## Background
A company that plans and installs automated warehouse lines needs an autonomous pallet forklift to sell within its systems. Its customers move pallets between production, floor places and low shelves, in buildings that cannot be rebuilt and among people on foot.

## Goals
- Carry 1,400 kg, centred 600 mm from the pallet's near face.
- Take plastic pallets 1,200 × 1,200 × 155 mm. Three runners lie along the entry, with two openings between them, each 390 mm wide, 121 mm high and open to the floor.
- Set these pallets on shelves 1,400 mm high that have free floor beneath.
- Travel at 1.3 m/s empty and 1.0 m/s laden; lift the full load at 100 mm/s.
- Work 10 hours on one charge, at 24 V.
- Find its way and its pallets without changes to the building.

## Constraints
- Pass doors 2,100 mm high, be no wider than the pallet and no longer than 2,000 mm.
- Weigh at most 900 kg empty.
- Indoor concrete floors with slopes up to 2 %, 5 to 40 °C.
- Comply with ISO 3691-4, with personnel protection to performance level d.
- Dock at existing charging stations, which press two contacts on the truck's side, 242 and 339 mm above the floor. The truck's contacts must be dead elsewhere.
- Battery and electrics must be reachable from one end with hand tools.
- 300 trucks a year, at a works cost of at most 24,000 euros each.
- The maker is a medium-sized vehicle and machinery builder with its own metalworking, paint and assembly shops. It has regular suppliers of castings, forgings, mouldings, formed plastics, gears, extrusions, hydraulics and electrical equipment.

---

## What the pallet and the door settle

The load centre lies 600 mm beyond the pallet's stop. To set a pallet on a 1,400 mm shelf, the fork tops must pass 1,400 + 121 = 1,521 mm. I take 1,600 mm, and 85 mm when lowered, which leaves 36 mm under the pallet's deck.

x is measured from the fork-side edge of the body. The pallet stops at x = 102 and the load centre is at x = 702.

| Choice | Options | Decision |
|---|---|---|
| Support | Counterweight; legs outside the pallet; legs under the forks | With front wheels at x = 0 and its own centre 400 mm behind them, a counterweighted truck needs 1,400 × 702/400 = 2,460 kg. Outside legs make it wider than the pallet. The openings reach the floor, so the legs go under the forks. |
| Drive | Two driven wheels; one steered wheel | Turning on two driven wheels drags the load rollers sideways. With one steered wheel the truck can turn about a point between them. |
| Mast | One stage; two stages | With the same rollers and 30 mm to spare over the shelf, one-stage uprights reach 604 + 1,466 = 2,070 mm. A lidar with a 29 mm window and a 7 mm roof above them reaches 2,106 mm, above the door. Two stages. |
| Lift | One central cylinder; two at the sides | A central one bends the mast head with 15.3 kN × 0.25 m = 3.8 kN·m. Two stand in line with the chains. |

## Wheels under a lowered fork

Each leg is a 127 × 57 mm hollow section, 18 mm above the floor. The lowered fork's top sheet clears it by 3.5 mm as drawn. Roller play of 0.5 mm in each mast stage takes 1.8 mm of that at the leg's tip; whether the rest covers the welding tolerances has to be worked out. The 80 mm rollers stand higher than that sheet's underside, so the fork has a window over them.

The roller pairs are centred at x = 752 and the drive wheel at x = -280. The load centre is 50 mm behind the rollers, so payload adds 13.7 kN × 50/1,032 = 0.66 kN to the drive wheel. I estimate 5.2 kN on it empty and 5.9 kN laden, to be weighed.

Each roller carries about 3.6 kN against 4.9 kN rated. A rocker shares the load within each pair. At the leg root, 7.2 kN × 755 mm over 47,700 mm³, with the section's rounded corners, gives 114 MPa, in S355.

## The fork heel

Each fork has two 15.9 mm S690 plates inside a bent S355 sheet. They run from the carriage round the heel to the nose in one piece, so no weld turns the corner. The moment is 6.87 kN × 600 mm = 4.12 kN·m. Two plates 60 mm high have 19,060 mm³, which gives 216 MPa. The 30 mm heel radius raises this to an estimated 260 MPa. Under the rated load this is the highest stress that I find.

## Lifting 1,400 kg with 24 V

Chains double the travel, so the plungers move 757.5 mm and carry twice the load. With carriage and inner mast estimated at 115 and 104 kg, they need 2 × 1,515 × 9.81 + 104 × 9.81 = 30.7 kN. Two 38.1 mm plungers give 33.1 kN at 14.5 MPa. The pack's 7.9 l/min over 2,280 mm² moves the mast at 58 mm/s and the forks at 115 mm/s.

Taking the plunger's stiffness over the whole 2,118 mm from foot to seat, buckling starts at 47 kN. At the 17 MPa relief setting each cylinder pushes 19.4 kN.

The payload's moment about the chains is 13.7 kN × 720 mm = 9.9 kN·m. Carriage rollers 405 mm apart take 12.2 kN each from it, against 60 kN static. Shimmed acetal pads take the side thrust and the welded frames' tolerance.

## Driving and steering

- **Traction:** the motor's 7.5 N·m through 24:1 gives about 165 N·m, or 1.43 kN at the tyre. A 2 % slope and 2 % rolling resistance need 2,157 × 9.81 × 0.04 = 0.85 kN. At 3,000 rpm the truck does 1.5 m/s.
- **Braking:** 12 N·m × 24/0.115 m = 2.5 kN. Down a 2 % slope 0.42 kN of that is lost, and stopping from 1.2 m/s laden takes 0.75 m plus reaction time, which sets the scanner's field.
- **Steering:** turning the standing wheel needs about 0.6 × 5.9 kN × 19 mm = 67 N·m. The servo's 1.27 N·m through 30:1 and 5:1 gives 190 N·m before losses.

A crossed roller bearing carries the turning unit. Its seat is in a separate machined plate, bolted up on three seats after welding, so the welded shelf cannot twist it.

## Materials and processes for 300 a year

| Pieces | Material | Process and what it asks |
|---|---|---|
| Legs, masts, carriage plate, drive shelf | S355 | Laser-cut plate and sawn sections, welded; paired pin holes are reamed afterwards |
| Heel plates | S690 | Laser-cut; their welds need a procedure of their own, qualified before the first forks |
| Fork sheets | S355 | Laser and press brake; a cold-forming grade for the 8 mm bends |
| Body walls, deck | S235 | Laser and press brake; few gauges |
| Drive plate | S355, 19 mm | Laser, then both seats milled in one set-up |
| Cylinder barrels; plungers | S355; hardened shaft steel | Sawn drawn tube; ground, chromed rod |
| Glands, guide pistons | Ductile iron | Turned from bar |
| Steering gears | 42CrMo4 | Turned and hobbed |
| Sheaves | C45 | Turned |
| Motor adapter; electrical panel | 6061-T6; 5052-H32 | Turned; laser-cut |
| Cover, bumper cover | ABS | Vacuum-formed; 3° and 5° draft |
| Charging plate | Acetal, copper | Milled; laser-cut |

Cost decides the covers. I assume 150,000 euros for an injection mould of the large one; over five years that is 100 euros a truck before any plastic. A forming tool costs a small part of that.

Motors, gearboxes, bearings, wheels, castors, power pack, chains, battery, drives and sensors are bought.

## Seeing, stopping and wiring

The lidar looks over the lowered mast. A camera on the carriage finds the pallet. One safety scanner and a contact edge guard the body end. Nothing equivalent guards the fork end, so the safety controller limits that direction to 0.3 m/s.

Peak current is 150 + 130 + 50 = 330 A, through a 355 A fuse and two contactors in series. The plus charging bar has two contactors of its own, also in series. One output of the safety controller switches both coils, which take 2 × 15/24 = 1.25 A of its 2 A. Their mirror contacts share one loop, so that a welded contact bars further charging.

Motor cables hang in a loop for ±90° of steering. The carriage cable shares one sheave, in its own groove. One hose feeds a tee, and bent steel pipes run from it to the cylinders.

## Assembly and service

The chassis gets its rockers and castors first, then drive plate, gearbox and motor. Battery tray, power pack and electrics follow. The mast is built complete with cylinders and carriage, set into side saddles and bolted at its foot. Post, battery and covers come last.

Two M5 screws release the cover, whose lamp lead has a service loop. The battery slides out at the body end once its plugs and four M8 bolts are undone.

## Check against the brief

- **1,400 kg at 600 mm:** to be tested. Forks are usually proved at 2.5 times their load. The heel plates' S690 gives 690/260 = 2.7 on yield, where S355 would give about 1.4; as the 260 MPa is an estimate, the forks need a test at 2.5 times their load. Where the plates drop to 45 mm, plates and sheet together take 6.87 kN × 542 mm over 34,000 mm³, or 110 MPa. The sheet's S355 yields at 3.2 times that; S235 would at 2.1 times. The heel's welds need a fatigue sum over the truck's lifts, where S690 gains nothing. Sideways stability with the load raised on a 2 % slope must be calculated, then proved by a tilt test.
- **Pallet entry:** met, 36 mm spare in height and at least 90 mm at each side of a fork.
- **Shelf at 1,400 mm:** met; the pallet's underside reaches 1,479 mm, which leaves 79 mm for the sag of mast and forks.
- **Travel speed:** met body first, 1.5 m/s empty; 1.0 m/s laden on 2 % needs 0.85 kW of 1.5 kW. Missed forks first, at 0.3 m/s; this stays open until a second scanner is fitted, and the buyer must be asked whether 0.3 m/s will do at the pallet.
- **Lifting speed:** not shown yet. The pack gives 115 mm/s at 14.5 MPa, but the estimated load alone takes 13.5 MPa; friction and line losses, also with oil at 5 °C, are still to be added.
- **10 hours:** to be tested. A new battery holds 24 V × 230 Ah = 5,520 Wh. Worn to 80 % it holds 4,416 Wh, or 11 hours at an assumed mean of 400 W, where 180 Ah would last 8.6 hours. The tenth to spare is for the assumed mean and a second scanner's 6 W. The buyer's moves per hour must settle that mean. Eight cells of 230 Ah, each about 54 × 174 × 207 mm, make a row 432 mm long, which the case of 520 × 210 × 290 mm takes with room for the protection board.
- **Navigation:** to be tested. The rising mast enters the lidar's view once the forks pass about 700 mm; whether the remaining view is enough needs working out.
- **Height, width, length:** met, 1,984, 1,007 over the mast lamps and 1,804 mm, against 2,100, 1,200 and 2,000 mm.
- **Mass:** estimated at 757 kg; to be weighed.
- **5 to 40 °C:** to be tested. The cover grows nearly 4 mm in height, and its side keepers are open above and below for that.
- **ISO 3691-4, level d:** missed forks first, where no safety sensor detects a person and only the speed is limited; to be tested body first. A second level d scanner must watch the fork end from beneath the raised load, which also ends the 0.3 m/s limit away from pallets while the forks travel raised, even empty, for the lowered carriage hides its view; its place and its fields at the pallet have to be worked out. The safety controller has no connection free for it and must be a larger one.
- **Charging contacts:** heights met, bars centred at 241.5 and 338.5 mm; that they are dead elsewhere is to be tested. Two monitored contactors stand in series, so that one welded contact cannot leave the bars live.
- **Service from one end:** met for battery, fuses, contactors and control units, which lie behind the cover; the 74 kg battery needs a lifting table. Camera, fork sensors and height encoder are reached from the fork end; the buyer has to say whether the need covers them.
- **24,000 euros:** not costed; bought parts, material and shop hours must be summed before release. Formed covers, laser-cut weldments and bought drives serve it; the second scanner does not.

The model that follows has neither the second scanner nor the larger safety controller. Both must be added before its release.

design.py (build123d, millimetres) builds the pieces and their assembly, and ends with product, the parts list, where each made piece names the folder of its shop programs. Its other words: bodies: what moves as one, the first standing still; joins: how the copies of a body hold; joints: a tree, each at 0 in the pose drawn; stops: copies that meet at the end of a range; couples: gears, screws, belts and cables; rolls: how it runs on the floor; springs: their two ends; cables: drawn only; order: each copy with the way it comes from, and how far; show: about six seconds of the product at work; along: threaded on before the wire is fixed; carries: the load of its use; yearly: how many are made in a year; spec: the ratings, loads, sizes and flows of such a product; drives: what moves each axis; tools: tool points with their payload; unit: two parts of one bought reducer or screw. Part 1 of 5:

FILE: design.py
"""Autonomous pallet forklift: 1,400 kg, two-stage chain mast, one steered drive wheel. The forks point along +x."""

import functools
import math

from build123d import *


# Sheet and plate gauges
T3, T5, T6, T8, T10, T13, T16, T19 = 3.04, 4.76, 6.35, 7.94, 9.53, 12.7, 15.88, 19.05
R3, R5, R6 = 3.5, 5, 8  # inside bend radii for T3, T5 and T6
SIDES = (-1, 1)
PITCH = {3: 0.5, 4: 0.7, 5: 0.8, 6: 1, 8: 1.25, 10: 1.5, 12: 1.75, 16: 2}
CLEAR = {3: 3.4, 4: 4.5, 5: 5.5, 6: 6.6, 8: 9, 10: 11, 12: 13.5, 16: 17}

# Body
HALF = 465
WALL_IN = HALF - T6
SEAM_X, BACK_X = -262, -130
BULKHEAD_X = BACK_X - T5
SILL_Z, BEVEL_Z, DECK_Z = 45, 1303, 1341
BASE_Z = SILL_Z + T13
DECK_HALF = 380
BEVEL = DECK_Z - BEVEL_Z
WALL_PATH = [(HALF, SILL_Z), (HALF, BEVEL_Z, R6 + T6), (HALF - BEVEL, DECK_Z, R6 + T6), (DECK_HALF, DECK_Z)]
STOP_AT, STOP_WELL, STOP_DEEP = (-195, 1256), 52, 35
BUTTON_HOLE = 22.3
SOCKET_AT, SOCKET_OPENING = (-197, 872), (40, 62)
SOCKET_PLATE_X = SOCKET_AT[0] + 12
SOCKET_SCREWS = [(395, SOCKET_AT[1] + dz) for dz in (-18, 18)]
ISOLATOR_AT, START_AT, ANTENNA_AT = (-200, -300), (-195, -354), (-200, 320)
ISOLATOR_SCREWS = [(ISOLATOR_AT[0] + dx, ISOLATOR_AT[1]) for dx in (-30, 30)]
DECK_GROMMETS = [(-152, -229), (-152, 229)]

# Covers
COVER_T, COVER_DRAFT, COVER_BOTTOM, SEAM_GAP = 3.5, 3, 107, 0.5
COVER_CORNER, COVER_APEX, COVER_R, COVER_BOW, COVER_EDGE, PANEL_EDGE = -414, -431, 112, 6000, 14, 8
PANEL_TOP, PANEL_LOW = (1320, -447, 172), (480, -429, 120)  # raised centre panel: height, front and half width
STRIP_W, STRIP_Z, DIFFUSER_T = 22, (597, 1193), 4
CREASE_W, CREASE_DEEP, CREASE_TOP = 6.35, 1, 1275
TONGUE_SCREWS, BLOCK_T = [(-254, s * 200) for s in SIDES], 20
SIDE_TONGUES, TONGUE_T, TONGUE_REACH, TONGUE_PLAY = (450, 790, 1130), 7, 12, 0.4  # the first: their heights
PEG_X, PEG_IN, PEG_T, PEG_PLAY, COVER_DROP = -290, 16, 8, 1.5, 3
BAND_END, BAND_TOP = -55, 101
BAND_CORNER, BAND_APEX = -512, -560
BAND_PATH = [(BAND_END, HALF), (BAND_CORNER, HALF, 140), (BAND_APEX, 0, 2400), (BAND_CORNER, -HALF, 140), (BAND_END, -HALF)]
BAND_BOLTS, BAND_SCREW, BAND_HOLE, WIDE_WASHER = [(-159, 72), (-72, 72)], (-267, 80), 8, (6.4, 20, 1.25)
EDGE_END, EDGE_Z, EDGE_DEEP = -335, (30, 78), 30
HOOD_T, HOOD_DRAFT, HOOD_EDGE = 3.2, 5, 7
WING_POST = 75
WING_Z, HOOD_Z, HOOD_HALF, WING_END = BASE_Z + WING_POST + HOOD_T, 188, 66, 412
HOOD_SLOT_Z, HOOD_SLOT_X = (148, 170), -484
HOOD_SCREWS, HOOD_HOLE, HOOD_WASHER = [(-482, s * 150) for s in SIDES], 6.4, (5, 12, 1.5)
EDGE_PATH = [(EDGE_END, HALF), *BAND_PATH[1:-1], (EDGE_END, -HALF)]
EDGE_LEAD, EDGE_SCREWS = (-110, 67), (0.02, 0.26, 0.5, 0.74, 0.98)  # the screws as shares of its length
SCANNER_X, SCANNER_Z = -496, 84
SCANNER_SCREWS = [(SCANNER_X + dx, dy) for dx in (-25, 25) for dy in (-22, 22)]
PEDESTAL_SCREWS = [(SCANNER_X, s * 72) for s in SIDES]

# Charging plate
CHARGE_AT, CHARGE_SIZE = (-137, 290), (210, 170, 4)
BAR_SIZE, BAR_Z, BAR_SUNK, BAR_SINK = (180, 40), 48.5, 6, 13.6
BAR_SCREWS = (-75, 0, 75)
CHARGE_GROOVE, CHARGE_BOLTS, CHARGE_EDGE = (32, 6.5), (0, 64), 2
CHARGE_WINDOW = (22, 24, 4, 2)  # recess between the bolts: width, height, corner radius and depth
BAR_TAP, STUD_FLATS, STUD_L, STUD_TAP = 9.7, 19.05, 38, 14
STUD_BUSH, STUD_HOLE, LUG_T = (22.5, 28, 24), 30, 2.5

# Legs and load rollers
BOX = (127, 57.15, 9.525, 15)  # width, height, wall and corner radius of the legs; the cross beam is solid bar of that size
LEG_Z = 18
BEAM_X, BEAM_TOP = BACK_X + BOX[0] / 2, LEG_Z + BOX[1]
LEG_Y, LEG_ROOT, LEG_END, LEG_TIP = 250, BACK_X + BOX[0], 637, 882
LEG_GAP, LEG_BEVEL = BOX[0] - 2 * T13, 8
ROCKER_X, ROCKER_Z, ROCKER_SPAN = 752, 46, 110
ROLLER_D, ROLLER_W, ROLLER_HUB, ROLLER_RIM = 80, 70, 62, 1
AXLE_D, AXLE_PLAY, SHIM_T = 20, 0.03, 1.2
AXLE_PIN = (4, 30, 0.8)  # slotted spring pin: diameter, length and wall
ROCKER_BUSH, ROCKER_SHIMS = (23, 30, 11.5, 1.5), 4.5  # bush: outside, flange, length and wall; the shims are chosen to leave 0.7 a side
SEAT_GRIP = 0.01  # interference of the bearing seats
ROCKER_IN, ROCKER_SWING, ROCKER_TAIL = ROLLER_W / 2 + SHIM_T, 3, ROCKER_X - LEG_END + 8
B6204 = (20, 47, 14)

# Drive and steering
DRIVE_X = -280
WHEEL_D, WHEEL_W, HUB_D, HUB_RIM = 230, 75, 200, 1.5
AXLE_Z = WHEEL_D / 2
WHEEL_PCD, WHEEL_BOLTS, WHEEL_PILOT, WHEEL_WEB = 80, 5, 50, (14, 28)
GEARBOX_TOP, GEARBOX_PILOT, BEVEL_Y = 280, 70, 70
HELICAL_RATIO, BEVEL_RATIO, SERVO_RATIO = 4, 6, 30
MODULE, GEAR_TEETH, PINION_TEETH, GEAR_W, BACKLASH = 2.5, 100, 20, 20, 0.2
PINION_Y = MODULE * (GEAR_TEETH + PINION_TEETH) / 2
PINION_Z, PINION_L = GEARBOX_TOP - 2, 44
SLEW = (90, 210, 25)
SLEW_TRACK, SLEW_INNER_PCD, SLEW_OUTER_PCD, SLEW_BOLTS = 147.5, 112, 187, 12
SLEW_Z, SLEW_SUNK, SLEW_SEAT = GEARBOX_TOP + 26, 3, SLEW[1] + 0.15
SLEW_TOP = SLEW_Z + SLEW[2]
PLATE_Z, PLATE_BORE, SEAT_WASHER = SLEW_TOP - SLEW_SUNK, 160, (13, 24, 2.5)
PLATE_TOP = PLATE_Z + T19
PLATE_BOLTS = [(122, 0), (-85, -150), (-85, 150)]  # three seats, so that the welded shelf cannot twist the drive plate
PLATE_DOWELS, DOWEL_L = [(95, s * 80) for s in SIDES], 32
PLATE_TOOLING = [(dx, -135) for dx in (-35, 35)]  # holes by which the plate is held on the mill
SHELF_Z = PLATE_TOP + SEAT_WASHER[2]
SHELF_TOP, SHELF_FRONT, SHELF_BORE = SHELF_Z + T16, -410, 206
STEER_RANGE, STOP_R, STOP_ANGLE = 90, 114, 100
STOP_PIN, STOP_PIN_R, STOP_PIN_HOLE = (16, 45), 115, 15.97
INDEX_ANGLE = 225
MOTOR_Z, MOTOR_L, MOTOR_PILOT, MOTOR_PCD, MOTOR_FLANGE = 372, 215, 80, 172, 190
BRAKE_Z, BRAKE_L, BRAKE_PCD = MOTOR_Z + MOTOR_L, 48.4, 112
ADAPTER_SEAT_Z, ADAPTER_SINK = 348, 15
SHAFT_D, KEY = 20, (6, 20, 3.5, 2.8)  # parallel key: width, length, depth in the shaft and in the hub
MOTOR_KEY_Z, BRAKE_KEY_Z, PINION_KEY_Z, PINION_KEY_L = 327, BRAKE_Z + 12, PINION_Z + 21, 32
SERVO_PILOT, SERVO_PCD, SERVO_FLANGE = 60, 100, 88
WEB_Y = 205
CASTOR_AT, CASTOR_H, CASTOR_TRAIL, CASTOR_D = (-275, 335), 170, 35, 100
CASTOR_HOLES = [(dx, dy) for dx in (-40, 40) for dy in (-30, 30)]
CASTOR_PIVOT, CASTOR_SWING = (-25, -110), 8  # of the sprung arm; the wheel rises 8.4
CASTOR_SPRING, CASTOR_SPRING_Z = (21, 30, 42), -48  # bore, outside and fitted length; 56 N/mm, 51 long when free

# Mast; the inner mast and the carriage are drawn fully lowered
FORK_LOW, FORK_HIGH, FORK_NOW = 85, 1600, 360
LIFT = FORK_NOW - FORK_LOW
STROKE = (FORK_HIGH - FORK_LOW) / 2
FORK_W, FORK_H, FORK_L, HEEL_X = 180, 60, 1150, 72
CHANNEL = (114.3, 50.8, 12.7)
MAST_GAP = 3
CHEEK_Y = LEG_Y + FORK_W / 2 - T6
INNER_Y = CHEEK_Y + MAST_GAP + CHANNEL[1]
OUTER_Y = INNER_Y + MAST_GAP + CHANNEL[1]
OUTER_X, INNER_X = -64, -60
OUTER_FRONT, INNER_FRONT = OUTER_X - CHANNEL[0] / 2, INNER_X - CHANNEL[0] / 2
FOOT_TOP, OUTER_TOP = BEAM_TOP + T13, 1675
INNER_LOW, INNER_TOP = 100, 1621
TIE_Z = (137, 195)
CROSS, CROSS_Z = (41.275, 34.925), 1435
CROSS_TOP = CROSS_Z + CROSS[1]
TRUNNION_AT, TRUNNION_D, SADDLE_LOW, CAP_TOP = (-60, 809), 50, 749, 860
SADDLE_SEAT = (TRUNNION_D + 3, TRUNNION_D)  # taller than wide, so that the mast stands on its foot
CAP_BOLTS = [TRUNNION_AT[0] + dx for dx in (-44, 44)]
FOOT_BOLTS = [(x, y) for x in (-98, -34) for y in (-305, 0, 305)]
INNER_ROLLERS, CARRIAGE_ROLLERS = (150, 830), (155, 560)
MAST_ROLLER = (35, 88.4, 24)
STUB_SHOULDER, STUB_L, PAD_D, PAD_SUNK, PAD_PROUD = 7, 36, 22, 12, 4.5
PAD_SHIMS = (15, 21, 2)  # 0 to 4 behind each pad, chosen to leave 0.6 a side in the welded frames
LOCATOR = (12, 5)  # spigot that locates a stub or trunnion for welding
CYLINDER_X, CYLINDER_Y = -76, 250
SHEAVE_Z, CHAIN_R, CHAIN_H = 1540, 58, 12
SHEAVE_SPAN, CABLE_GROOVE, SHEAVE_BEARING = (-16, 29), 21, (25, 62, 25.4)
SHEAVE_MID, CLEVIS_GAP, CLEVIS_PLAY = sum(SHEAVE_SPAN) / 2, 47, 0.6
CLEVIS_W, SEAT_Z, CLEVIS_FLANGE = 64, 1448, (-114, -22, 94)  # the flange: from, to and width
PLUNGER_D, PLUNGER_LOW, PLUNGER_LEAD = 38.1, 165, (3, 30)  # the last: length and angle of the lead-in for the seals
BARREL, CYLINDER_BASE_TOP, PORT_Z = (57.15, 4.76), 138, 118
COLLAR_D, COLLAR_Z, COLLAR_SOCKET, GLAND_Z = 63, (900, 990), 10, 924
GLAND_THREAD, GLAND_NOSE, GLAND_HEAD = (54, 1.5), 48, 12
PORT, PORT_SPOT = (14, 1.5, 13), 27  # flat-faced oil port to ISO 9974-1: thread, pitch and depth; its spot face
PORT_SEAL = (14.7, 17.3, 22, 1.5)  # bonded seal: inside of the lip and of the ring, outside and thickness
UNION_HEX, UNION_STUD, UNION_TIP, ELBOW = (22, 8), 12, 18, (24, 18, 56)  # the elbow: shank, bend radius and reach
CYLINDER_BOLTS = [(42, s * 24) for s in SIDES]
STRAP_Z, STRAP_W, STRAP_BOLT, PAD_T, PAD_SQUEEZE = 975, 26, 60, 20, 3
BLEED_Z, BLEED_FACE, BLEED_SEAL = 917, COLLAR_D / 2 - 1, (5.2, 9, 1)
TEE_Y, TEE, TEE_SPOT, TEE_SCREWS = 85, 50.8, 1, [(16, s * 16) for s in SIDES]
TEE_Z = FOOT_TOP + TEE / 2
ANCHOR_HEAD, ANCHOR_L, ANCHOR_PIN_Z, ANCHOR_SLOT = (18, 26, 25.5), 80, 19, 4.4
WIRE_AT, WIRE_SCREWS = (-20, -110), [(-34, -110 + dy) for dy in (-39, 39)]
LAMP_Z, LAMP_SCREW, LAMP_GLAND, LAMP_CLIP = 1555, 45, (54, 15), (-107, 1480)

# Carriage
CARRIAGE_HALF, CARRIAGE_TOP, CARRIAGE_R, RIM_W = 430, 530, 55, 42
PLATE_X = HEEL_X - T10
FORK_ROOT, FORK_NECK, FORK_TIP, TIP_HALF = 12, 1090, HEEL_X + FORK_L, 42
RIB_LOW, RIB_TOP, HEEL_TOP, WELD_GAP = FORK_LOW - FORK_H, 70, 135, 0.2
RIB_Y = LEG_Y - FORK_W / 2 + T6 + T16
HEEL_R, HEEL_END = 30, 160  # cheek and rib sweep round the heel and stand flush with the fork's top as far as the end
HEEL_WEB_X, HEEL_WEB_CLIP = FORK_ROOT + 5, 8
BRIDGE_Z, BRIDGE_FRONT, BRIDGE_WAY, SENSOR_WAY = 205, -38, (0, 193), (0, 120)
NOSE_LOW, NOSE_X, NOSE_ROOT = 44, FORK_TIP - 8, (1080, 74.5)
GUARD, GUARD_X, GUARD_Y = (7.938, 0.9), (HEEL_END + 32, 1030), RIB_Y - 4.7  # tube over the tip sensor's lead
PALLET_SENSOR_Z = FORK_LOW + 19  # level with the pallet's deck
TIP_SENSOR = (18, 1, 61)  # thread, pitch and height
CAMERA_Z, CAMERA_SCREWS, CAMERA_CLIP = 300, (-62, 62), (-145, 312.5)

# Post, head, screen and lamps
POST_X, POST, POST_TOP = -210, (88.9, 127, 5, 7), 1840
POST_FRONT = POST_X - POST[0] / 2
POST_BOLTS = [(POST_X + dx, dy) for dx in (-32, 32) for dy in (-82, 82)]
HEAD_X, HEAD_L, HEAD_HALF, HEAD_Z = -214, 154, 88, (1791, 1937)
HEAD_BOLTS = [(HEAD_X + dx, 1860) for dx in (-49, 49)]
LIDAR_SCREWS = [(HEAD_X + dx, dy) for dx in (-44, 44) for dy in (-44, 44)]
LIDAR_TOP = 1977
SCREEN_AT, SCREEN_TILT, SCREEN, GLASS = (-355, 0, 1574), 18, (270, 188, 46), (220, 130)
VESA = [(u, v) for u in (-37.5, 37.5) for v in (-37.5, 37.5)]  # VESA 75
SCREEN_BOLTS = [(-232, 1569), (-232, 1509)]
ARM_Z, ARM_EAR, ARM_W = 1762, -336, 60
ARM_SCREWS = [(y, 1783) for y in (-16, 16)]
SPOT_Z, INDICATOR_X = 1818, -306
POST_GROMMET, POST_FRONT_HOLES = (-201, 1426), (1470, 1716)

# Battery, power pack and electrics
TRAY_Z, TRAY_Y, TRAY_FRONT, TRAY_DEEP = 730, (-365, 255), -372, 110
LUG_W, LUG_BOLTS = 56, (TRAY_Z - 28, TRAY_Z - 88)
TRAY_LUGS = [y - s * (T5 + LUG_W / 2) for s, y in zip(SIDES, TRAY_Y)]
TRAY_BOLTS = [(y, z) for y in TRAY_LUGS for z in LUG_BOLTS]
BATTERY_AT, BATTERY = (-256, -55), (210, 520, 290)
BATTERY_BOLTS = [(BATTERY_AT[0] + dx, BATTERY_AT[1] + dy) for dx in (-75, 75) for dy in (-277, 277)]
PACK_AT, PACK_PORT = (-222, 345, 680), (-70, -40, 0)
PACK_BACK, PACK_SINK = BULKHEAD_X - T8, 22.6
PACK_BOLTS = [(PACK_AT[1] + dy, PACK_AT[2]) for dy in (-41, 41)]
PACK_SCREWS = [(PACK_AT[1] + dy, PACK_AT[2] + dz) for dy in (-72, 72) for dz in (-18, 18)]
TRAY_CLIP, CLIP_WALL, CLIP_REACH, BUNDLES = (-354, 705), 2, 9, (30, 14)
PANEL_HALF, PANEL_Z = 400, (1025, 1245)
PANEL_X = BULKHEAD_X - T6
PANEL_SCREWS = [(s * 388, z) for s in SIDES for z in (1040, 1150)]
FLANGE_T = 5
UNITS = {  # centre (y, z); width, height and depth; power studs and keyed sockets
    "Traction drive": ((-290, 1125), (150, 180, 62), (5, 3)),
    "Steering drive": ((-160, 1125), (76, 150, 40), (2, 5)),
    "Navigation controller": ((-15, 1125), (180, 150, 60), (1, 9)),
    "Safety controller": ((143, 1125), (120, 130, 70), (8, 8)),
    "Converter": ((241, 1125), (64, 150, 36), (2, 3)),
    "Pump controller": ((326, 1125), (90, 130, 48), (4, 3)),
    "Fuse holder": ((-405, 963), (96, 110, 42), (3, 1)),
    "First main contactor": ((-410, 740), (60, 100, 75), (2, 1)),
    "Second main contactor": ((-410, 605), (60, 100, 75), (2, 1)),
    "Charge contactor": ((-410, 470), (60, 100, 75), (2, 1)),
    "Second charge contactor": ((-340, 425), (60, 100, 75), (2, 1)),
    "Precharge resistor": ((-335, 560), (36, 80, 20), (2, 0)),
    "Distributor": ((-110, 1288), (190, 80, 42), (7, 4)),
    "Sounder": ((290, 1288), (70, 80, 40), (0, 1)),
    "Branch fuse holder": ((38, 1288), (36, 80, 40), (1, 1)),
}
ON_PANEL, CONTACTORS, TERMINAL_L = list(UNITS)[:6], list(UNITS)[7:11], 12
BOARD_AT, BOARD, BOARD_HOLES = (110, 1288), (90, 70, 1.6, 3), [(u, v) for u in (-40, 40) for v in (-30, 30)]
BOARD_OUTPUTS = {"spot lamp": 9, "indicator": 2, "light bar": 6, "near mast lamp": 3, "far mast lamp": 3, "sounder": 5}  # watts
BOARD_PLUGS = {"supply": (-22, -25), "control": (20, -25), **{name: (28.75 - 11.5 * k, 24) for k, name in enumerate(BOARD_OUTPUTS)}}
STANDOFF_L = 10
HOSE_HOLE, WIRE_HOLE = (TEE_Y, TEE_Z), (-165, 112)
SHELF_WAYS = [(-175, 172), (-175, -172), (-358, -250)]

PALLET, PALLET_DECK = (1200, 1200, 155), 34


# ---------------------------------------------------------------- sketch and placing helpers


def path_edges(points, closed):
    """Lines through (u, v) points; a third number rounds that corner."""
    spots, runs = [Vector(p[0], p[1]) for p in points], []
    for i, p in enumerate(spots):
        if len(points[i]) < 3 or not points[i][2]:
            runs.append((p, None, p))
            continue
        a, b, r = (spots[i - 1] - p).normalized(), (spots[(i + 1) % len(spots)] - p).normalized(), points[i][2]
        half = math.radians(a.get_angle(b)) / 2
        runs.append((p + a * (r / math.tan(half)), p + (a + b).normalized() * (r / math.sin(half) - r), p + b * (r / math.tan(half))))
    edges = []
    for i, (start, mid, end) in enumerate(runs):
        if mid is not None:
            edges.append(Edge.make_three_point_arc(start, mid, end))
        onward = runs[(i + 1) % len(runs)][0]
        if (closed or i + 1 < len(runs)) and (onward - end).length > 1e-6:
            edges.append(Edge.make_line(end, onward))
    return edges


def filled(edges):
    face = Face(Wire(edges))
    return face if face.normal_at().Z > 0 else -face


def outline(points):
    return filled(path_edges(points, True))


def shifted(points, by):
    """The parallel path that lies to the left of an open one."""
    spots = [Vector(p[0], p[1]) for p in points]
    ways = [(b - a).normalized() for a, b in zip(spots, spots[1:])]
    out = []
    for p, spot, a, b in zip(points, spots, ways[:1] + ways, ways + ways[-1:]):
        q = spot + Vector(-a.Y - b.Y, a.X + b.X) * (by / (1 + a.dot(b)))
        out.append((q.X, q.Y, p[2] - math.copysign(1, a.cross(b).Z) * by) if len(p) > 2 else (q.X, q.Y))
    return out


def strip(points, thickness):
    """The section of a bent sheet that lies to the left of the path."""
    return outline(list(points) + shifted(points, thickness)[::-1])


def both_halves(points, axis=0):
    """The points, followed by their mirror image with that coordinate reversed."""
    return list(points) + [tuple(-v if k == axis else v for k, v in enumerate(p)) for p in points[::-1] if p[axis]]


def chamfered(points):
    """A lathe profile of (r, z) points; a third number chamfers that corner."""
    out = []
    for i, p in enumerate(points):
        for q in (points[i - 1], points[(i + 1) % len(points)]) if len(p) > 2 else (None,):
            share = p[2] / math.dist(p[:2], q[:2]) if q else 0
            out.append((p[0] + (q[0] - p[0]) * share, p[1] + (q[1] - p[1]) * share) if q else tuple(p))
    return out


def half_section(points):
    return Plane.XZ * outline(chamfered(points))


def box_section(width, height, wall, radius):
    def loop(w, h, r):
        return Wire(path_edges([(w / 2, -h / 2, r), (w / 2, h / 2, r), (-w / 2, h / 2, r), (-w / 2, -h / 2, r)], True))

    return Face(loop(width, height, radius), [loop(width - 2 * wall, height - 2 * wall, radius - wall)])


def gear_outline(teeth):
    """Involute teeth, 20 degrees, with a tooth on +x."""
    pitch_r, alpha = MODULE * teeth / 2, math.radians(20)
    base, root, tip = pitch_r * math.cos(alpha), pitch_r - 1.25 * MODULE, pitch_r + MODULE
    start = max(base, root)

    def half_angle(r):
        phi = math.acos(min(base / r, 1))
        return (math.pi * MODULE / 2 - BACKLASH / 2) / (2 * pitch_r) + math.tan(alpha) - alpha - math.tan(phi) + phi

    def spot(r, k, side):
        turn = 2 * math.pi * k / teeth + side * half_angle(r)
        return Vector(r * math.cos(turn), r * math.sin(turn))

    edges, flank = [], (start, start + (tip - start) * 0.4, tip)
    for k in range(teeth):
        edges += [Edge.make_three_point_arc(*(spot(r, k, side) for r in flank)) for side in SIDES]
        edges += [Edge.make_line(spot(tip, k, -1), spot(tip, k, 1)), Edge.make_line(spot(root, k, 1), spot(root, k + 1, -1))]
        edges += [Edge.make_line(spot(root, k, side), spot(start, k, side)) for side in SIDES if start > root]
    return filled(edges)


def tapped_hole(d, depth, pitch=None):
    """A blind thread down -z, with the tap drill's run-on and point."""
    pitch = pitch or PITCH[d]
    core, floor = round(d - pitch + 0.001, 1) / 2, depth + 2 * pitch
    return Solid.revolve(half_section([(0, 0), (d / 2, 0), (d / 2, -depth), (core, -depth), (core, -floor), (0, -floor - 0.6 * core)]), 360, Axis.Z)


def drilled_hole(d, depth):
    return Solid.revolve(half_section([(0, 0), (d / 2, 0), (d / 2, -depth), (0, -depth - 0.3 * d)]), 360, Axis.Z)


def creases(solid):
    """The edges at which two faces meet at an angle."""
    normals = {}
    for face in solid.faces():
        for edge in face.edges():
            normals.setdefault(edge, []).append(face.normal_at(edge @ 0.5))
    return [edge for edge, pair in normals.items() if pair[0].get_angle(pair[-1]) > 20]


def bolt_circle(pcd, count, start=0.0):
    return [(pcd / 2 * math.cos(math.radians(start + 360 * k / count)), pcd / 2 * math.sin(math.radians(start + 360 * k / count))) for k in range(count)]


def toward(at, way):
    """The place at a point whose z axis points that way."""
    return Plane(origin=at, z_dir=way, x_dir=(0, 1, 0) if abs(way[0]) > 0.9 else (1, 0, 0)).location


def lengthwise(y, thickness):
    """The place of a plate drawn in (x, z) whose outer face lies at y and whose metal lies toward the truck's middle."""
    return Plane.XZ.offset(-y if y > 0 else -y - thickness).location


def crosswise(x):
    """The place of a plate drawn in (y, z) that starts at x."""
    return Plane.YZ.offset(x).location


def on_wall(x, y, z):
    """The place of a unit that hangs on a wall at x and faces the front; its own y is up."""
    return Plane(origin=(x, y, z), x_dir=(0, -1, 0), z_dir=(-1, 0, 0)).location


def unit_screws(name):
    (y, z), (_, height, _), _ = UNITS[name]
    return [(y, z + s * (height / 2 - 8)) for s in SIDES]


def unit_terminals(name, row):
    """The studs (row 0) or the sockets (row 1) of a unit, on its own face."""
    _, (width, height, depth), counts = UNITS[name]
    return [((k + 0.5) * (width - 8) / counts[row] - width / 2 + 4, SIDES[row] * (height / 2 - 29), depth) for k in range(counts[row])]


UP, DOWN, AHEAD, ASTERN = (0, 0, 1), (0, 0, -1), (-1, 0, 0), (1, 0, 0)
ON_BASE = (Align.CENTER, Align.CENTER, Align.MIN)
UNDER = (Align.CENTER, Align.CENTER, Align.MAX)
CUT = Mode.SUBTRACT


# ---------------------------------------------------------------- chassis weldment


def make_cross_beam():
    with BuildPart() as beam:
        Box(BOX[0], 2 * WALL_IN, BOX[1])
        with Locations(*[(x - BEAM_X, y, BOX[1] / 2) for x, y in FOOT_BOLTS]):
            add(tapped_hole(10, 20), mode=CUT)  # for the mast foot
    return beam.part


def make_leg():
    with BuildPart() as leg:
        extrude(Plane.YZ * box_section(*BOX), LEG_END - LEG_ROOT)
        for s in SIDES:  # top and bottom walls are bevelled and welded right through to the beam
            extrude(Plane.XZ * outline([(0, s * BOX[1] / 2), (LEG_BEVEL, s * BOX[1] / 2), (0, s * (BOX[1] / 2 - LEG_BEVEL))]), BOX[0], both=True, mode=CUT)
    return leg.part


def make_leg_cheek():
    with BuildPart() as cheek:
        extrude(outline([(LEG_END, LEG_Z), (LEG_TIP - 45, LEG_Z), (LEG_TIP, LEG_Z + 14, 6), (LEG_TIP, BEAM_TOP, 14), (LEG_END, BEAM_TOP)]), T13)
        with Locations((ROCKER_X, ROCKER_Z)):
            Hole(AXLE_D / 2)
        with Locations(toward((ROCKER_X, BEAM_TOP, T13 / 2), (0, 1, 0))):
            Cylinder(3, BEAM_TOP - ROCKER_Z, align=UNDER, mode=CUT)  # M6 set screw that locks the pin
    return cheek.part


def make_leg_nose():
    with BuildPart() as nose:
        Box(LEG_GAP, 34, T19, align=ON_BASE)
    return nose.part


def make_base_plate():
    with BuildPart() as plate:
        extrude(outline([(BACK_X, WALL_IN), *shifted(BAND_PATH, T6)[1:-1], (BACK_X, -WALL_IN)]), T13)
        with Locations((DRIVE_X, 0)):
            Hole(136)
        with Locations(*[(CASTOR_AT[0], s * CASTOR_AT[1]) for s in SIDES]):
            Hole(94)
        with Locations(*PEDESTAL_SCREWS, *HOOD_SCREWS):
            Hole(2.5)
    return plate.part


def make_bulkhead():
    inside = shifted(WALL_PATH, T6)[1:3]
    with BuildPart() as plate:
        extrude(outline(both_halves([(WALL_IN, BASE_Z), *inside])), T5)
        with Locations(HOSE_HOLE, WIRE_HOLE):
            Hole(14)
        with Locations(*TRAY_BOLTS):
            Hole(CLEAR[8] / 2)
        with Locations(*PACK_SCREWS, *[(s * CYLINDER_Y + dy, STRAP_Z) for s in SIDES for dy in (-STRAP_BOLT, STRAP_BOLT)]):
            Hole(2.5)
        with Locations(*PANEL_SCREWS, *[(-y, z) for y, z in SOCKET_SCREWS], *[p for name in UNITS if name not in ON_PANEL for p in unit_screws(name)]):
            Hole(2.5)
        with Locations(*[(BOARD_AT[0] + u, BOARD_AT[1] + v) for u, v in BOARD_HOLES]):
            Hole(1.5)
    return plate.part


def side_wall(s):
    path = [(s * p[0], *p[1:]) for p in WALL_PATH]
    with BuildPart() as wall:
        extrude(Plane.YZ.offset(SEAM_X) * strip(path, s * T6), -SEAM_X)
        toe = BAND_SCREW[0] - 14  # it runs on inside the bumper band
        extrude(lengthwise(s * HALF, T6) * outline([(SEAM_X, SILL_Z), (SEAM_X, BAND_SCREW[1] + 14), (toe, BAND_SCREW[1] + 14, 5), (toe, SILL_Z)]), T6)
        with BuildSketch(Plane.XZ):
            with Locations((BACK_X, SADDLE_LOW)):
                Rectangle(-BACK_X, DECK_Z, align=Align.MIN)
            with Locations(STOP_AT):
                Circle(STOP_WELL / 2)
            with Locations(*BAND_BOLTS, BAND_SCREW):
                Circle(3)
            if s < 0:
                with Locations(SOCKET_AT):
                    RectangleRounded(*SOCKET_OPENING, 5)
                with Locations(*[(CHARGE_AT[0] + dx, CHARGE_AT[1]) for dx in CHARGE_BOLTS]):
                    Circle(3)
                with Locations(*[(CHARGE_AT[0] + BAR_SCREWS[0], CHARGE_AT[1] + k * BAR_Z) for k in SIDES]):
                    Circle(STUD_HOLE / 2)
        extrude(amount=HALF, both=True, mode=CUT)
    return wall.part


def make_near_wall():
    return side_wall(-1)


def make_far_wall():
    return side_wall(1)


def make_deck():
    with BuildPart() as deck:
        extrude(outline(both_halves([(SEAM_X, DECK_HALF), (BACK_X, DECK_HALF)], 1)), T6)
        with Locations((POST_X, 0)):
            Hole(25)
        with Locations(*POST_BOLTS):
            Hole(3)
        with Locations(*ISOLATOR_SCREWS, *TONGUE_SCREWS):
            Hole(CLEAR[5] / 2)
        with Locations(ISOLATOR_AT, START_AT):
            Hole(BUTTON_HOLE / 2)
        with Locations(*DECK_GROMMETS):
            Hole(10)
        with Locations(ANTENNA_AT):
            Hole(6)
    return deck.part


def make_stop_cup():
    r = STOP_WELL / 2
    with BuildPart() as cup:
        revolve(half_section([(r, 0), (r + 4, 0), (r + 4, -STOP_DEEP - 3, 1), (BUTTON_HOLE / 2, -STOP_DEEP - 3), (BUTTON_HOLE / 2, -STOP_DEEP), (r, -STOP_DEEP)]), Axis.Z)
    return cup.part


SLEW_OUTER_HOLES = bolt_circle(SLEW_OUTER_PCD, SLEW_BOLTS, 180 / SLEW_BOLTS)
SLEW_INNER_HOLES = bolt_circle(SLEW_INNER_PCD, SLEW_BOLTS, 180 / SLEW_BOLTS)
SERVO_HOLES = bolt_circle(SERVO_PCD, 4, 45)
STEER_STOPS = [(-STOP_PIN_R * math.cos(math.radians(STOP_ANGLE)), s * STOP_PIN_R * math.sin(math.radians(STOP_ANGLE))) for s in SIDES]
INDEX_AT = bolt_circle(2 * (STOP_R + 2), 1, INDEX_ANGLE)[0]


def make_drive_shelf():  # drawn about the steering axis
    rear, seam, front = BULKHEAD_X - DRIVE_X, SEAM_X - DRIVE_X, SHELF_FRONT - DRIVE_X
    with BuildPart() as shelf:
        extrude(outline(both_halves([(rear, WALL_IN), (rear - 45, WALL_IN), (rear - 45, 395, 10), (seam + 18, 395, 10), (seam + 18, WALL_IN), (seam, WALL_IN), (front + 35, 380, 30), (front, 140, 60)], 1)), T16)
        with BuildSketch():  # one opening for motor, servo and index switch
            Circle(SHELF_BORE / 2)
            with Locations((0, PINION_Y - 15)):
                RectangleRounded(SERVO_FLANGE + 8, SERVO_FLANGE + 38, 10)
            with Locations(INDEX_AT):
                Circle(18)
            with Locations(PLATE_DOWELS[0]):
                Circle(STOP_PIN[0] / 2 + 0.25)
            with Locations(PLATE_DOWELS[1]):
                SlotOverall(STOP_PIN[0] + 4, STOP_PIN[0] + 0.5, rotation=90)
        extrude(amount=T16, mode=CUT)
        with Locations(*PLATE_BOLTS):
            Hole(CLEAR[12] / 2 + 0.5)
        with Locations(*[(x - DRIVE_X, y) for x, y in SHELF_WAYS]):
            Hole(16)
        with Locations(*[(CASTOR_AT[0] - DRIVE_X + dx, s * CASTOR_AT[1] + dy) for s in SIDES for dx, dy in CASTOR_HOLES]):
            Hole(10)  # a driver reaches the castor bolts
    return shelf.part


def make_drive_plate():  # it carries slewing bearing and servo and is bolted in after all welding
    with BuildPart() as plate:
        extrude(outline(both_halves([(137, 70, 20), (55, 196, 12), (-60, 196, 30), (-108, 160, 20), (-125, 60, 60)], 1)), T19)
        Hole(PLATE_BORE / 2)
        Cylinder(SLEW_SEAT / 2, SLEW_SUNK, align=ON_BASE, mode=CUT)
        with Locations(*SLEW_OUTER_HOLES):
            Hole(CLEAR[8] / 2)
        with Locations((0, PINION_Y)):
            Hole(SERVO_PILOT / 2)
            with Locations(*SERVO_HOLES):
                Hole(3)
        with Locations(*STEER_STOPS, *PLATE_DOWELS):
            Hole(STOP_PIN_HOLE / 2)
        with Locations(INDEX_AT, *PLATE_BOLTS):
            Hole(6)
        with Locations(*PLATE_TOOLING):
            Hole(CLEAR[6] / 2)
    return plate.part


def make_shelf_web():
    with BuildPart() as web:
        extrude(outline([(BULKHEAD_X, BASE_Z), (-390, BASE_Z), (-390, SHELF_Z), (BULKHEAD_X, SHELF_Z)]), T10)
        with BuildSketch():
            with Locations((-262, 240)):
                RectangleRounded(170, 100, 30)
        extrude(amount=T10, mode=CUT)
    return web.part


def make_castor_bracket():
    inner = WEB_Y + T10
    with BuildPart() as plate:
        extrude(outline([(BULKHEAD_X, inner), (BULKHEAD_X, WALL_IN), (SEAM_X, WALL_IN), (SEAM_X - 8, 420, 20), (-340, 400, 20), (-340, inner)]), T13)
        with Locations(CASTOR_AT):
            with Locations(*CASTOR_HOLES):
                Hole(CLEAR[8] / 2)
    return plate.part


def make_battery_tray():
    low, r = TRAY_Z - TRAY_DEEP, R5 + T5
    with BuildPart() as tray:
        extrude(Plane.YZ.offset(TRAY_FRONT) * strip([(TRAY_Y[1], low), (TRAY_Y[1], TRAY_Z, r), (TRAY_Y[0], TRAY_Z, r), (TRAY_Y[0], low)], T5), BULKHEAD_X - TRAY_FRONT)
        extrude(Plane.XZ * outline([(TRAY_FRONT, TRAY_Z - 40), (TRAY_FRONT, low), (BULKHEAD_X - 40, low)]), HALF, both=True, mode=CUT)
        with Locations(*[(x, y, TRAY_Z) for x, y in BATTERY_BOLTS]):
            Hole(CLEAR[8] / 2)
        with Locations(toward((TRAY_CLIP[0], 0, TRAY_CLIP[1]), (0, 1, 0))):
            Hole(2.5)
    return tray.part


def make_tray_lug():
    with BuildPart() as lug:
        extrude(outline(both_halves([(LUG_W / 2, TRAY_Z - TRAY_DEEP), (LUG_W / 2, TRAY_Z - T5, R5 + 1)])), T5)
        with Locations(*[(0, z) for z in LUG_BOLTS]):
            Hole(CLEAR[8] / 2 + 0.5)
    return lug.part


def make_mast_saddle():
    with BuildPart() as saddle:
        extrude(outline([(BACK_X, SADDLE_LOW), (0, SADDLE_LOW), (0, TRUNNION_AT[1]), (BACK_X, TRUNNION_AT[1])]), T19)
        with BuildSketch():
            with Locations(TRUNNION_AT):
                SlotOverall(*SADDLE_SEAT, rotation=90)
        extrude(amount=T19, mode=CUT)
        with Locations(*[toward((x, TRUNNION_AT[1], T19 / 2), (0, 1, 0)) for x in CAP_BOLTS]):
            add(tapped_hole(10, 22), mode=CUT)
    return saddle.part


def make_saddle_cap():
    with BuildPart() as cap:
        extrude(outline([(2 * TRUNNION_AT[0], TRUNNION_AT[1]), (0, TRUNNION_AT[1]), (0, CAP_TOP, 3), (2 * TRUNNION_AT[0], CAP_TOP, 3)]), T19)
        with BuildSketch():
            with Locations(TRUNNION_AT):
                SlotOverall(*SADDLE_SEAT, rotation=90)
        extrude(amount=T19, mode=CUT)
        with Locations(*[toward((x, CAP_TOP, T19 / 2), (0, 1, 0)) for x in CAP_BOLTS]):
            Hole(CLEAR[10] / 2)
    return cap.part


# ---------------------------------------------------------------- load rollers


def make_rocker_plate():
    drop, end, swing = ROLLER_D / 2 - ROCKER_Z, ROCKER_SPAN / 2 + 22, math.radians(ROCKER_SWING)
    low, top = [(wall - ROCKER_Z - s * ROCKER_TAIL * math.sin(swing)) / math.cos(swing) for s, wall in zip(SIDES, (LEG_Z + BOX[2], BEAM_TOP - BOX[2]))]
    with BuildPart() as plate:  # its tail reaches into the leg, whose walls end the swing
        extrude(outline([(end, drop - 21, 20), (end, 22, 22), (-end, 22, 30), (15 - ROCKER_TAIL, top), (-ROCKER_TAIL, top), (-ROCKER_TAIL, low), (15 - ROCKER_TAIL, low), (-end, drop - 21, 30)]), T8)
        Hole(ROCKER_BUSH[0] / 2)
        with Locations((-ROCKER_SPAN / 2, drop), (ROCKER_SPAN / 2, drop)):
            Hole(AXLE_D / 2)
        with Locations(*[toward((s * ROCKER_SPAN / 2, drop, T8 / 2), (0, 1, 0)) for s in SIDES]):
            Hole(AXLE_PIN[0] / 2)
    return plate.part


def make_rocker_bush():
    outside, flange, length, wall = ROCKER_BUSH
    with BuildPart() as bush:
        revolve(half_section([(AXLE_D / 2, wall - length), (outside / 2, wall - length, 0.4), (outside / 2, 0), (flange / 2, 0), (flange / 2, wall), (AXLE_D / 2, wall, 0.8)]), Axis.Z)
    return bush.part


AXLE_END, AXLE_PIN_Z = ROCKER_IN + T8 + 3, ROCKER_IN + T8 / 2


def roller_axle_profile(d):
    return both_halves([(0, AXLE_END), (d / 2, AXLE_END, 1 + (d - AXLE_D + AXLE_PLAY) / 2)], 1)


def make_roller_axle():
    with BuildPart() as axle:  # it slides out when its two spring pins are driven out
        revolve(half_section(roller_axle_profile(AXLE_D - AXLE_PLAY)), Axis.Z)
        with Locations(*[toward((0, 0, s * AXLE_PIN_Z), (0, 1, 0)) for s in SIDES]):
            Hole(AXLE_PIN[0] / 2)
    return axle.part


def make_axle_pin():  # ISO 8752
    d, length, wall = AXLE_PIN
    with BuildPart() as pin:
        with Locations((0, 0, -length / 2)):
            Cylinder(d / 2, length)
            chamfer(pin.edges().filter_by(GeomType.CIRCLE), 0.75, wall / 2)
            Cylinder(d / 2 - wall, length, mode=CUT)
        with Locations((0, -d / 2, -length / 2)):
            Box(0.48, d, length, mode=CUT)
    return pin.part


def make_roller_hub():
    end, seat, bore = ROLLER_W / 2, ROLLER_W / 2 - B6204[2], (B6204[1] - SEAT_GRIP) / 2
    with BuildPart() as hub:
        revolve(half_section(both_halves([(20.5, seat), (bore, seat), (bore, end, 0.5), (ROLLER_HUB / 2, end, ROLLER_RIM)], 1)), Axis.Z)
    return hub.part


ROCKER_PIN_D = AXLE_D - 0.04


def rocker_pin_profile(d):
    edge = 1 + (d - ROCKER_PIN_D) / 2
    return both_halves([(0, BOX[0] / 2), (d / 2, BOX[0] / 2, edge)], 1)


def make_rocker_pin():
    with BuildPart() as pin:
        revolve(half_section(rocker_pin_profile(ROCKER_PIN_D)), Axis.Z)
    return pin.part


def tyre(bore, outside, width, edge, rim):
    """It wraps the chamfers on the rim of its hub."""
    with BuildPart() as band:
        revolve(Plane.XZ * outline(both_halves([(bore / 2, width / 2 - rim), (bore / 2 - rim, width / 2), (outside / 2, width / 2, edge)], 1)), Axis.Z)
    return band.part


def make_roller_tyre():
    return tyre(ROLLER_HUB, ROLLER_D, ROLLER_W, 3, ROLLER_RIM)


# ---------------------------------------------------------------- drive and steering

WHEEL_HOLES = bolt_circle(WHEEL_PCD, WHEEL_BOLTS, 90)
MOTOR_HOLES = bolt_circle(MOTOR_PCD, 4, 45)
BRAKE_HOLES = bolt_circle(BRAKE_PCD, 3, 90)
ENCODER_HOLES = bolt_circle(72, 2)


def key_seat(z, length=KEY[1]):
    """The pocket for a parallel key on the +x side of an upright shaft."""
    r, half = KEY[0] / 2, length / 2
    return Plane.YZ.offset(SHAFT_D / 2 - KEY[2]) * outline([(r, z - half, r), (r, z + half, r), (-r, z + half, r), (-r, z - half, r)])


def keyway(z):
    """The keyway of a hub, from z upward."""
    return Plane.XY.offset(z) * outline(both_halves([(0, KEY[0] / 2), (SHAFT_D / 2 + KEY[3], KEY[0] / 2)], 1))


def make_wheel_hub():
    side, r = WHEEL_W / 2, HUB_D / 2
    with BuildPart() as hub:
        revolve(half_section([(WHEEL_PILOT / 2, WHEEL_WEB[0], 1), (WHEEL_PILOT / 2, WHEEL_WEB[1], 1), (r - 12, WHEEL_WEB[1], 2), (r - 12, side, 1), (r, side, HUB_RIM), (r, -side, HUB_RIM), (r - 12, -side, 1), (r - 12, WHEEL_WEB[0], 4)]), Axis.Z)
        with Locations(*WHEEL_HOLES):
            Hole(CLEAR[10] / 2)
    return hub.part


def make_drive_tyre():
    return tyre(HUB_D, WHEEL_D, WHEEL_W, 6, HUB_RIM)


def make_gearbox_case():
    axle = Plane(origin=(0, 0, AXLE_Z), x_dir=(1, 0, 0), z_dir=(0, 1, 0))
    with BuildPart() as case:
        with BuildSketch(axle.offset(42)):
            Circle(75)
        extrude(amount=70)
        fillet(case.edges().filter_by(GeomType.CIRCLE).sort_by(Axis.Y)[-1], 12)
        extrude(Plane.XY.offset(AXLE_Z) * outline(both_halves([(38, 44, 8), (38, 110, 20)])), 125)
        with Locations((0, 0, 238)):
            Cylinder(70, GEARBOX_TOP - 238, align=ON_BASE)
            with Locations((0, BEVEL_Y)):
                Cylinder(62, 34, align=ON_BASE)
        with Locations((0, 0, GEARBOX_TOP)):
            Cylinder(GEARBOX_PILOT / 2 - 0.02, 6, align=ON_BASE)
            with Locations(*SLEW_INNER_HOLES):
                Cylinder(4, 14, align=UNDER, mode=CUT)
        with Locations(axle.offset(50)):  # oil space round the crown wheel
            Cylinder(68, 48, align=ON_BASE, mode=CUT)
        with Locations(axle.offset(42)):
            Cylinder(22.55, 64, align=ON_BASE, mode=CUT)
        with Locations((0, BEVEL_Y, 160)):
            Cylinder(12.05, 85, align=ON_BASE, mode=CUT)
        with Locations((0, BEVEL_Y, 244.9)):
            Cylinder(57, 18.2, align=ON_BASE, mode=CUT)
        with Locations((0, 0, 244.9)):
            Cylinder(16.05, 50, align=ON_BASE, mode=CUT)
        with Locations((0, 0, 275)):  # bearing of the input shaft
            Cylinder(24.05, 10.1, mode=CUT)
    return case.part


def make_gearbox_input():
    top = MOTOR_KEY_Z + 18
    with BuildPart() as shaft:
        revolve(half_section([(0, 245), (14, 245), (14, 264), (16, 264), (16, 270), (24, 270), (24, 280), (16, 280), (16, top, 0.5), (SHAFT_D / 2, top, 0.5), (SHAFT_D / 2, top - 36), (0, top - 36)]), Axis.Z)
        extrude(keyway(top - 36), 36, mode=CUT)
    return shaft.part


def make_gearbox_bevel_shaft():
    with BuildPart() as shaft:
        revolve(half_section([(0, 160), (8, 160), (11, 182), (12, 182), (12, 245), (55.5, 245, 1), (55.5, 263, 1), (0, 263)]), Axis.Z)
    return shaft.part


def make_gearbox_output():
    pilot, face = WHEEL_PILOT / 2 - 0.02, WHEEL_WEB[1]
    with BuildPart() as shaft:
        revolve(half_section([(0, WHEEL_WEB[0]), (pilot, WHEEL_WEB[0], 1), (pilot, face), (55, face), (55, 41), (22.5, 41), (22.5, 50.1), (66, 50.1), (66, 57), (46, 61), (46, 58), (22.5, 58), (22.5, 105.9), (0, 105.9)]), Axis.Z)
        with Locations(*[(u, v, face) for u, v in WHEEL_HOLES]):
            Cylinder(5, 13, align=ON_BASE, mode=CUT)
    return shaft.part


GEAR_TIP = MODULE * (GEAR_TEETH + 2) / 2
GEAR_BLANK = [(GEARBOX_PILOT / 2, 0, 1), (GEAR_TIP, 0), (GEAR_TIP, GEAR_W), (66, GEAR_W), (66, SLEW_Z - GEARBOX_TOP, 0.5), (SLEW[0] / 2 - 0.02, SLEW_Z - GEARBOX_TOP), (SLEW[0] / 2 - 0.02, SLEW_Z - GEARBOX_TOP + 7, 1), (GEARBOX_PILOT / 2, SLEW_Z - GEARBOX_TOP + 7, 1)]
PINION_TIP = MODULE * (PINION_TEETH + 2) / 2
PINION_BLANK = [(SHAFT_D / 2, 0, 0.5), (PINION_TIP, 0), (PINION_TIP, GEAR_W + 4), (18, GEAR_W + 4), (18, PINION_L, 0.5), (SHAFT_D / 2, PINION_L, 0.5)]


def make_ring_gear():
    with BuildPart() as gear:
        revolve(half_section(GEAR_BLANK), Axis.Z)
        extrude(gear_outline(GEAR_TEETH), 40, mode=Mode.INTERSECT)
        with Locations(*SLEW_INNER_HOLES):
            Hole(CLEAR[8] / 2)
        with Locations((-STOP_R, 0)):
            Hole(4)  # M8 for the stop screw
    return gear.part


def make_steering_pinion():
    with BuildPart() as pinion:
        revolve(half_section(PINION_BLANK), Axis.Z)
        extrude(gear_outline(PINION_TEETH), PINION_L, mode=Mode.INTERSECT)
        extrude(keyway(0), PINION_L, mode=CUT)
    return pinion.part


ADAPTER_L = MOTOR_Z - SLEW_TOP
ADAPTER_BLANK = [(30, -7, 1), (SLEW[0] / 2 - 0.02, -7, 1), (SLEW[0] / 2 - 0.02, 0), (68, 0, 0.5), (68, ADAPTER_L - 15), (MOTOR_FLANGE / 2, ADAPTER_L - 15, 1), (MOTOR_FLANGE / 2, ADAPTER_L, 1), (MOTOR_PILOT / 2, ADAPTER_L, 0.5), (MOTOR_PILOT / 2, ADAPTER_L - 5), (30, ADAPTER_L - 5)]


def make_motor_adapter():
    with BuildPart() as adapter:
        revolve(half_section(ADAPTER_BLANK), Axis.Z)
        with Locations(*[(u, v, ADAPTER_L) for u, v in SLEW_INNER_HOLES]):
            CounterBoreHole(CLEAR[8] / 2, ADAPTER_SINK / 2, MOTOR_Z - ADAPTER_SEAT_Z)
        with Locations(*MOTOR_HOLES):
            Hole(4)
    return adapter.part


def make_slewing_outer_ring():
    p, h, c = SLEW_TRACK / 2 + 0.05, 7, SLEW[2] / 2
    with BuildPart() as ring:
        revolve(half_section([(p + 0.2, 0), (SLEW[1] / 2, 0, 1), (SLEW[1] / 2, SLEW[2], 1), (p + 0.2, SLEW[2]), (p, c + h), (p + h, c), (p, c - h)]), Axis.Z)
        with Locations(*SLEW_OUTER_HOLES):
            Hole(4)
    return ring.part


def make_slewing_inner_ring():
    p, h, c = SLEW_TRACK / 2 - 0.05, 7, SLEW[2] / 2
    with BuildPart() as ring:
        revolve(half_section([(SLEW[0] / 2, 0, 1), (p - 0.2, 0), (p, c - h), (p + h, c), (p, c + h), (p - 0.2, SLEW[2]), (SLEW[0] / 2, SLEW[2], 1)]), Axis.Z)
        with Locations(*SLEW_INNER_HOLES):
            Hole(CLEAR[8] / 2)
    return ring.part


def make_traction_stator():
    bore, pilot = SHAFT_D / 2 + 0.05, MOTOR_PILOT / 2 - 0.02
    with BuildPart() as motor:
        revolve(half_section([(bore, -4), (pilot, -4, 0.5), (pilot, 0), (MOTOR_FLANGE / 2, 0), (MOTOR_FLANGE / 2, 12, 1), (72, 12), (72, 36), (75, 36), (75, 180), (72, 180), (72, MOTOR_L, 3), (bore, MOTOR_L),
                              (bore, 195), (62, 195), (62, 168), (45.4, 168), (45.4, 48), (62, 48), (62, 20), (bore, 20)]), Axis.Z)
        with Locations((-74, 0, 150)):
            Box(30, 80, 50)  # terminal box
        with Locations(*MOTOR_HOLES):
            Hole(CLEAR[8] / 2)
        with Locations(*[(u, v, MOTOR_L) for u, v in BRAKE_HOLES]):
            Cylinder(3, 15, align=UNDER, mode=CUT)
    return motor.part

def make_traction_rotor():
    r, low, top = SHAFT_D / 2 - 0.01, MOTOR_KEY_Z - 15 - MOTOR_Z, MOTOR_L + BRAKE_L + 18
    with BuildPart() as rotor:
        revolve(half_section([(0, low), (r, low, 1), (r, 20.1), (15, 20.1), (15, 48), (45, 48), (45, 168), (15, 168), (15, 194.9), (r, 194.9), (r, top, 1), (0, top)]), Axis.Z)
        for z in (MOTOR_KEY_Z, BRAKE_KEY_Z):
            extrude(key_seat(z - MOTOR_Z), KEY[0], mode=CUT)
    return rotor.part


def make_brake_body():
    with BuildPart() as brake:
        revolve(half_section([(49, 0), (64, 0), (64, 8), (61, 8), (61, 16), (64, 16), (64, BRAKE_L, 1.5), (17.1, BRAKE_L), (17.1, 9.1), (49, 9.1)]), Axis.Z)
        with Locations(*BRAKE_HOLES):
            Hole(3.2)
        with Locations(*[(u, v, BRAKE_L) for u, v in ENCODER_HOLES]):
            Cylinder(2, 10, align=UNDER, mode=CUT)
    return brake.part


def make_brake_disc():
    with BuildPart() as disc:
        revolve(half_section([(SHAFT_D / 2, 0.05, 0.5), (48, 0.05), (48, 9), (17, 9), (17, 24), (SHAFT_D / 2, 24)]), Axis.Z)
        extrude(keyway(0), 24, mode=CUT)
    return disc.part


def make_traction_encoder():
    with BuildPart() as encoder:
        revolve(half_section([(SHAFT_D / 2 + 0.1, 0), (42, 0), (42, 3), (29, 3), (29, 26, 2), (0, 26), (0, 20), (SHAFT_D / 2 + 0.1, 20)]), Axis.Z)
        with Locations(*ENCODER_HOLES):
            Hole(CLEAR[4] / 2)
    return encoder.part


def make_servo_gearbox():
    with BuildPart() as case:
        with BuildSketch():
            RectangleRounded(SERVO_FLANGE, SERVO_FLANGE, 8)
        extrude(amount=10)
        revolve(half_section([(0, -12), (SERVO_PILOT / 2 - 0.02, -12, 1), (SERVO_PILOT / 2 - 0.02, 0), (40, 0), (40, 100), (0, 100)]), Axis.Z)
        revolve(half_section([(0, -12), (12.55, -12), (12.55, 24.9), (33, 24.9), (33, 80), (7.05, 80), (7.05, 100), (0, 100)]), Axis.Z, mode=CUT)
        with Locations(*SERVO_HOLES):
            Hole(CLEAR[6] / 2)
    return case.part


def make_servo_output():
    r, shoulder = SHAFT_D / 2 - 0.01, PINION_Z + PINION_L - PLATE_TOP
    end = shoulder - PINION_L + 1
    with BuildPart() as shaft:  # planet carrier and shaft
        revolve(half_section([(3, end), (r, end, 0.8), (r, shoulder), (12.5, shoulder), (12.5, 25), (32, 25), (32, 79.9), (7.5, 79.9), (7.5, 50), (0, 50), (0, end + 18), (3, end + 18)]), Axis.Z)
        extrude(key_seat(PINION_KEY_Z - PLATE_TOP, PINION_KEY_L), KEY[0], mode=CUT)
    return shaft.part


def make_servo_stator():
    with BuildPart() as motor:
        extrude(Plane.XY.offset(100) * outline(both_halves([(31, -31, 8), (31, 31, 8)])), 112)
        with Locations((0, 0, 212)):
            Cylinder(29, 24, align=ON_BASE)  # absolute encoder
        with Locations((0, 36, 195)):
            Box(26, 14, 22)  # keyed socket
        revolve(half_section([(0, 100), (7.05, 100), (7.05, 119.9), (16.4, 119.9), (16.4, 195.1), (0, 195.1)]), Axis.Z, mode=CUT)
    return motor.part


def make_servo_rotor():
    with BuildPart() as rotor:
        revolve(half_section([(0, 52), (7, 52), (7, 120), (16, 120), (16, 195), (0, 195)]), Axis.Z)
    return rotor.part


def parallel_key(length):  # DIN 6885 A
    with BuildPart() as key:
        extrude(key_seat(0, length), KEY[0])
    return key.part


def make_castor_plate():
    with BuildPart() as plate:
        with BuildSketch():
            RectangleRounded(100, 85, 8)
        extrude(amount=-10)
        revolve(half_section([(0, -10), (10, -10), (10, -24.1), (16, -24.1), (16, -27), (0, -27)]), Axis.Z)
        with Locations(*CASTOR_HOLES):
            Hole(4)
    return plate.part


def make_castor_wheel():
    with BuildPart() as wheel:
        Cylinder(CASTOR_D / 2, 40)
        fillet(wheel.edges().filter_by(GeomType.CIRCLE), 5)
        Hole(6.05)
    return wheel.part


CASTOR_AXLE = (CASTOR_TRAIL, CASTOR_D / 2 - CASTOR_H)
SPRING_SEAT = CASTOR_PIVOT[0] - CASTOR_SPRING[2]
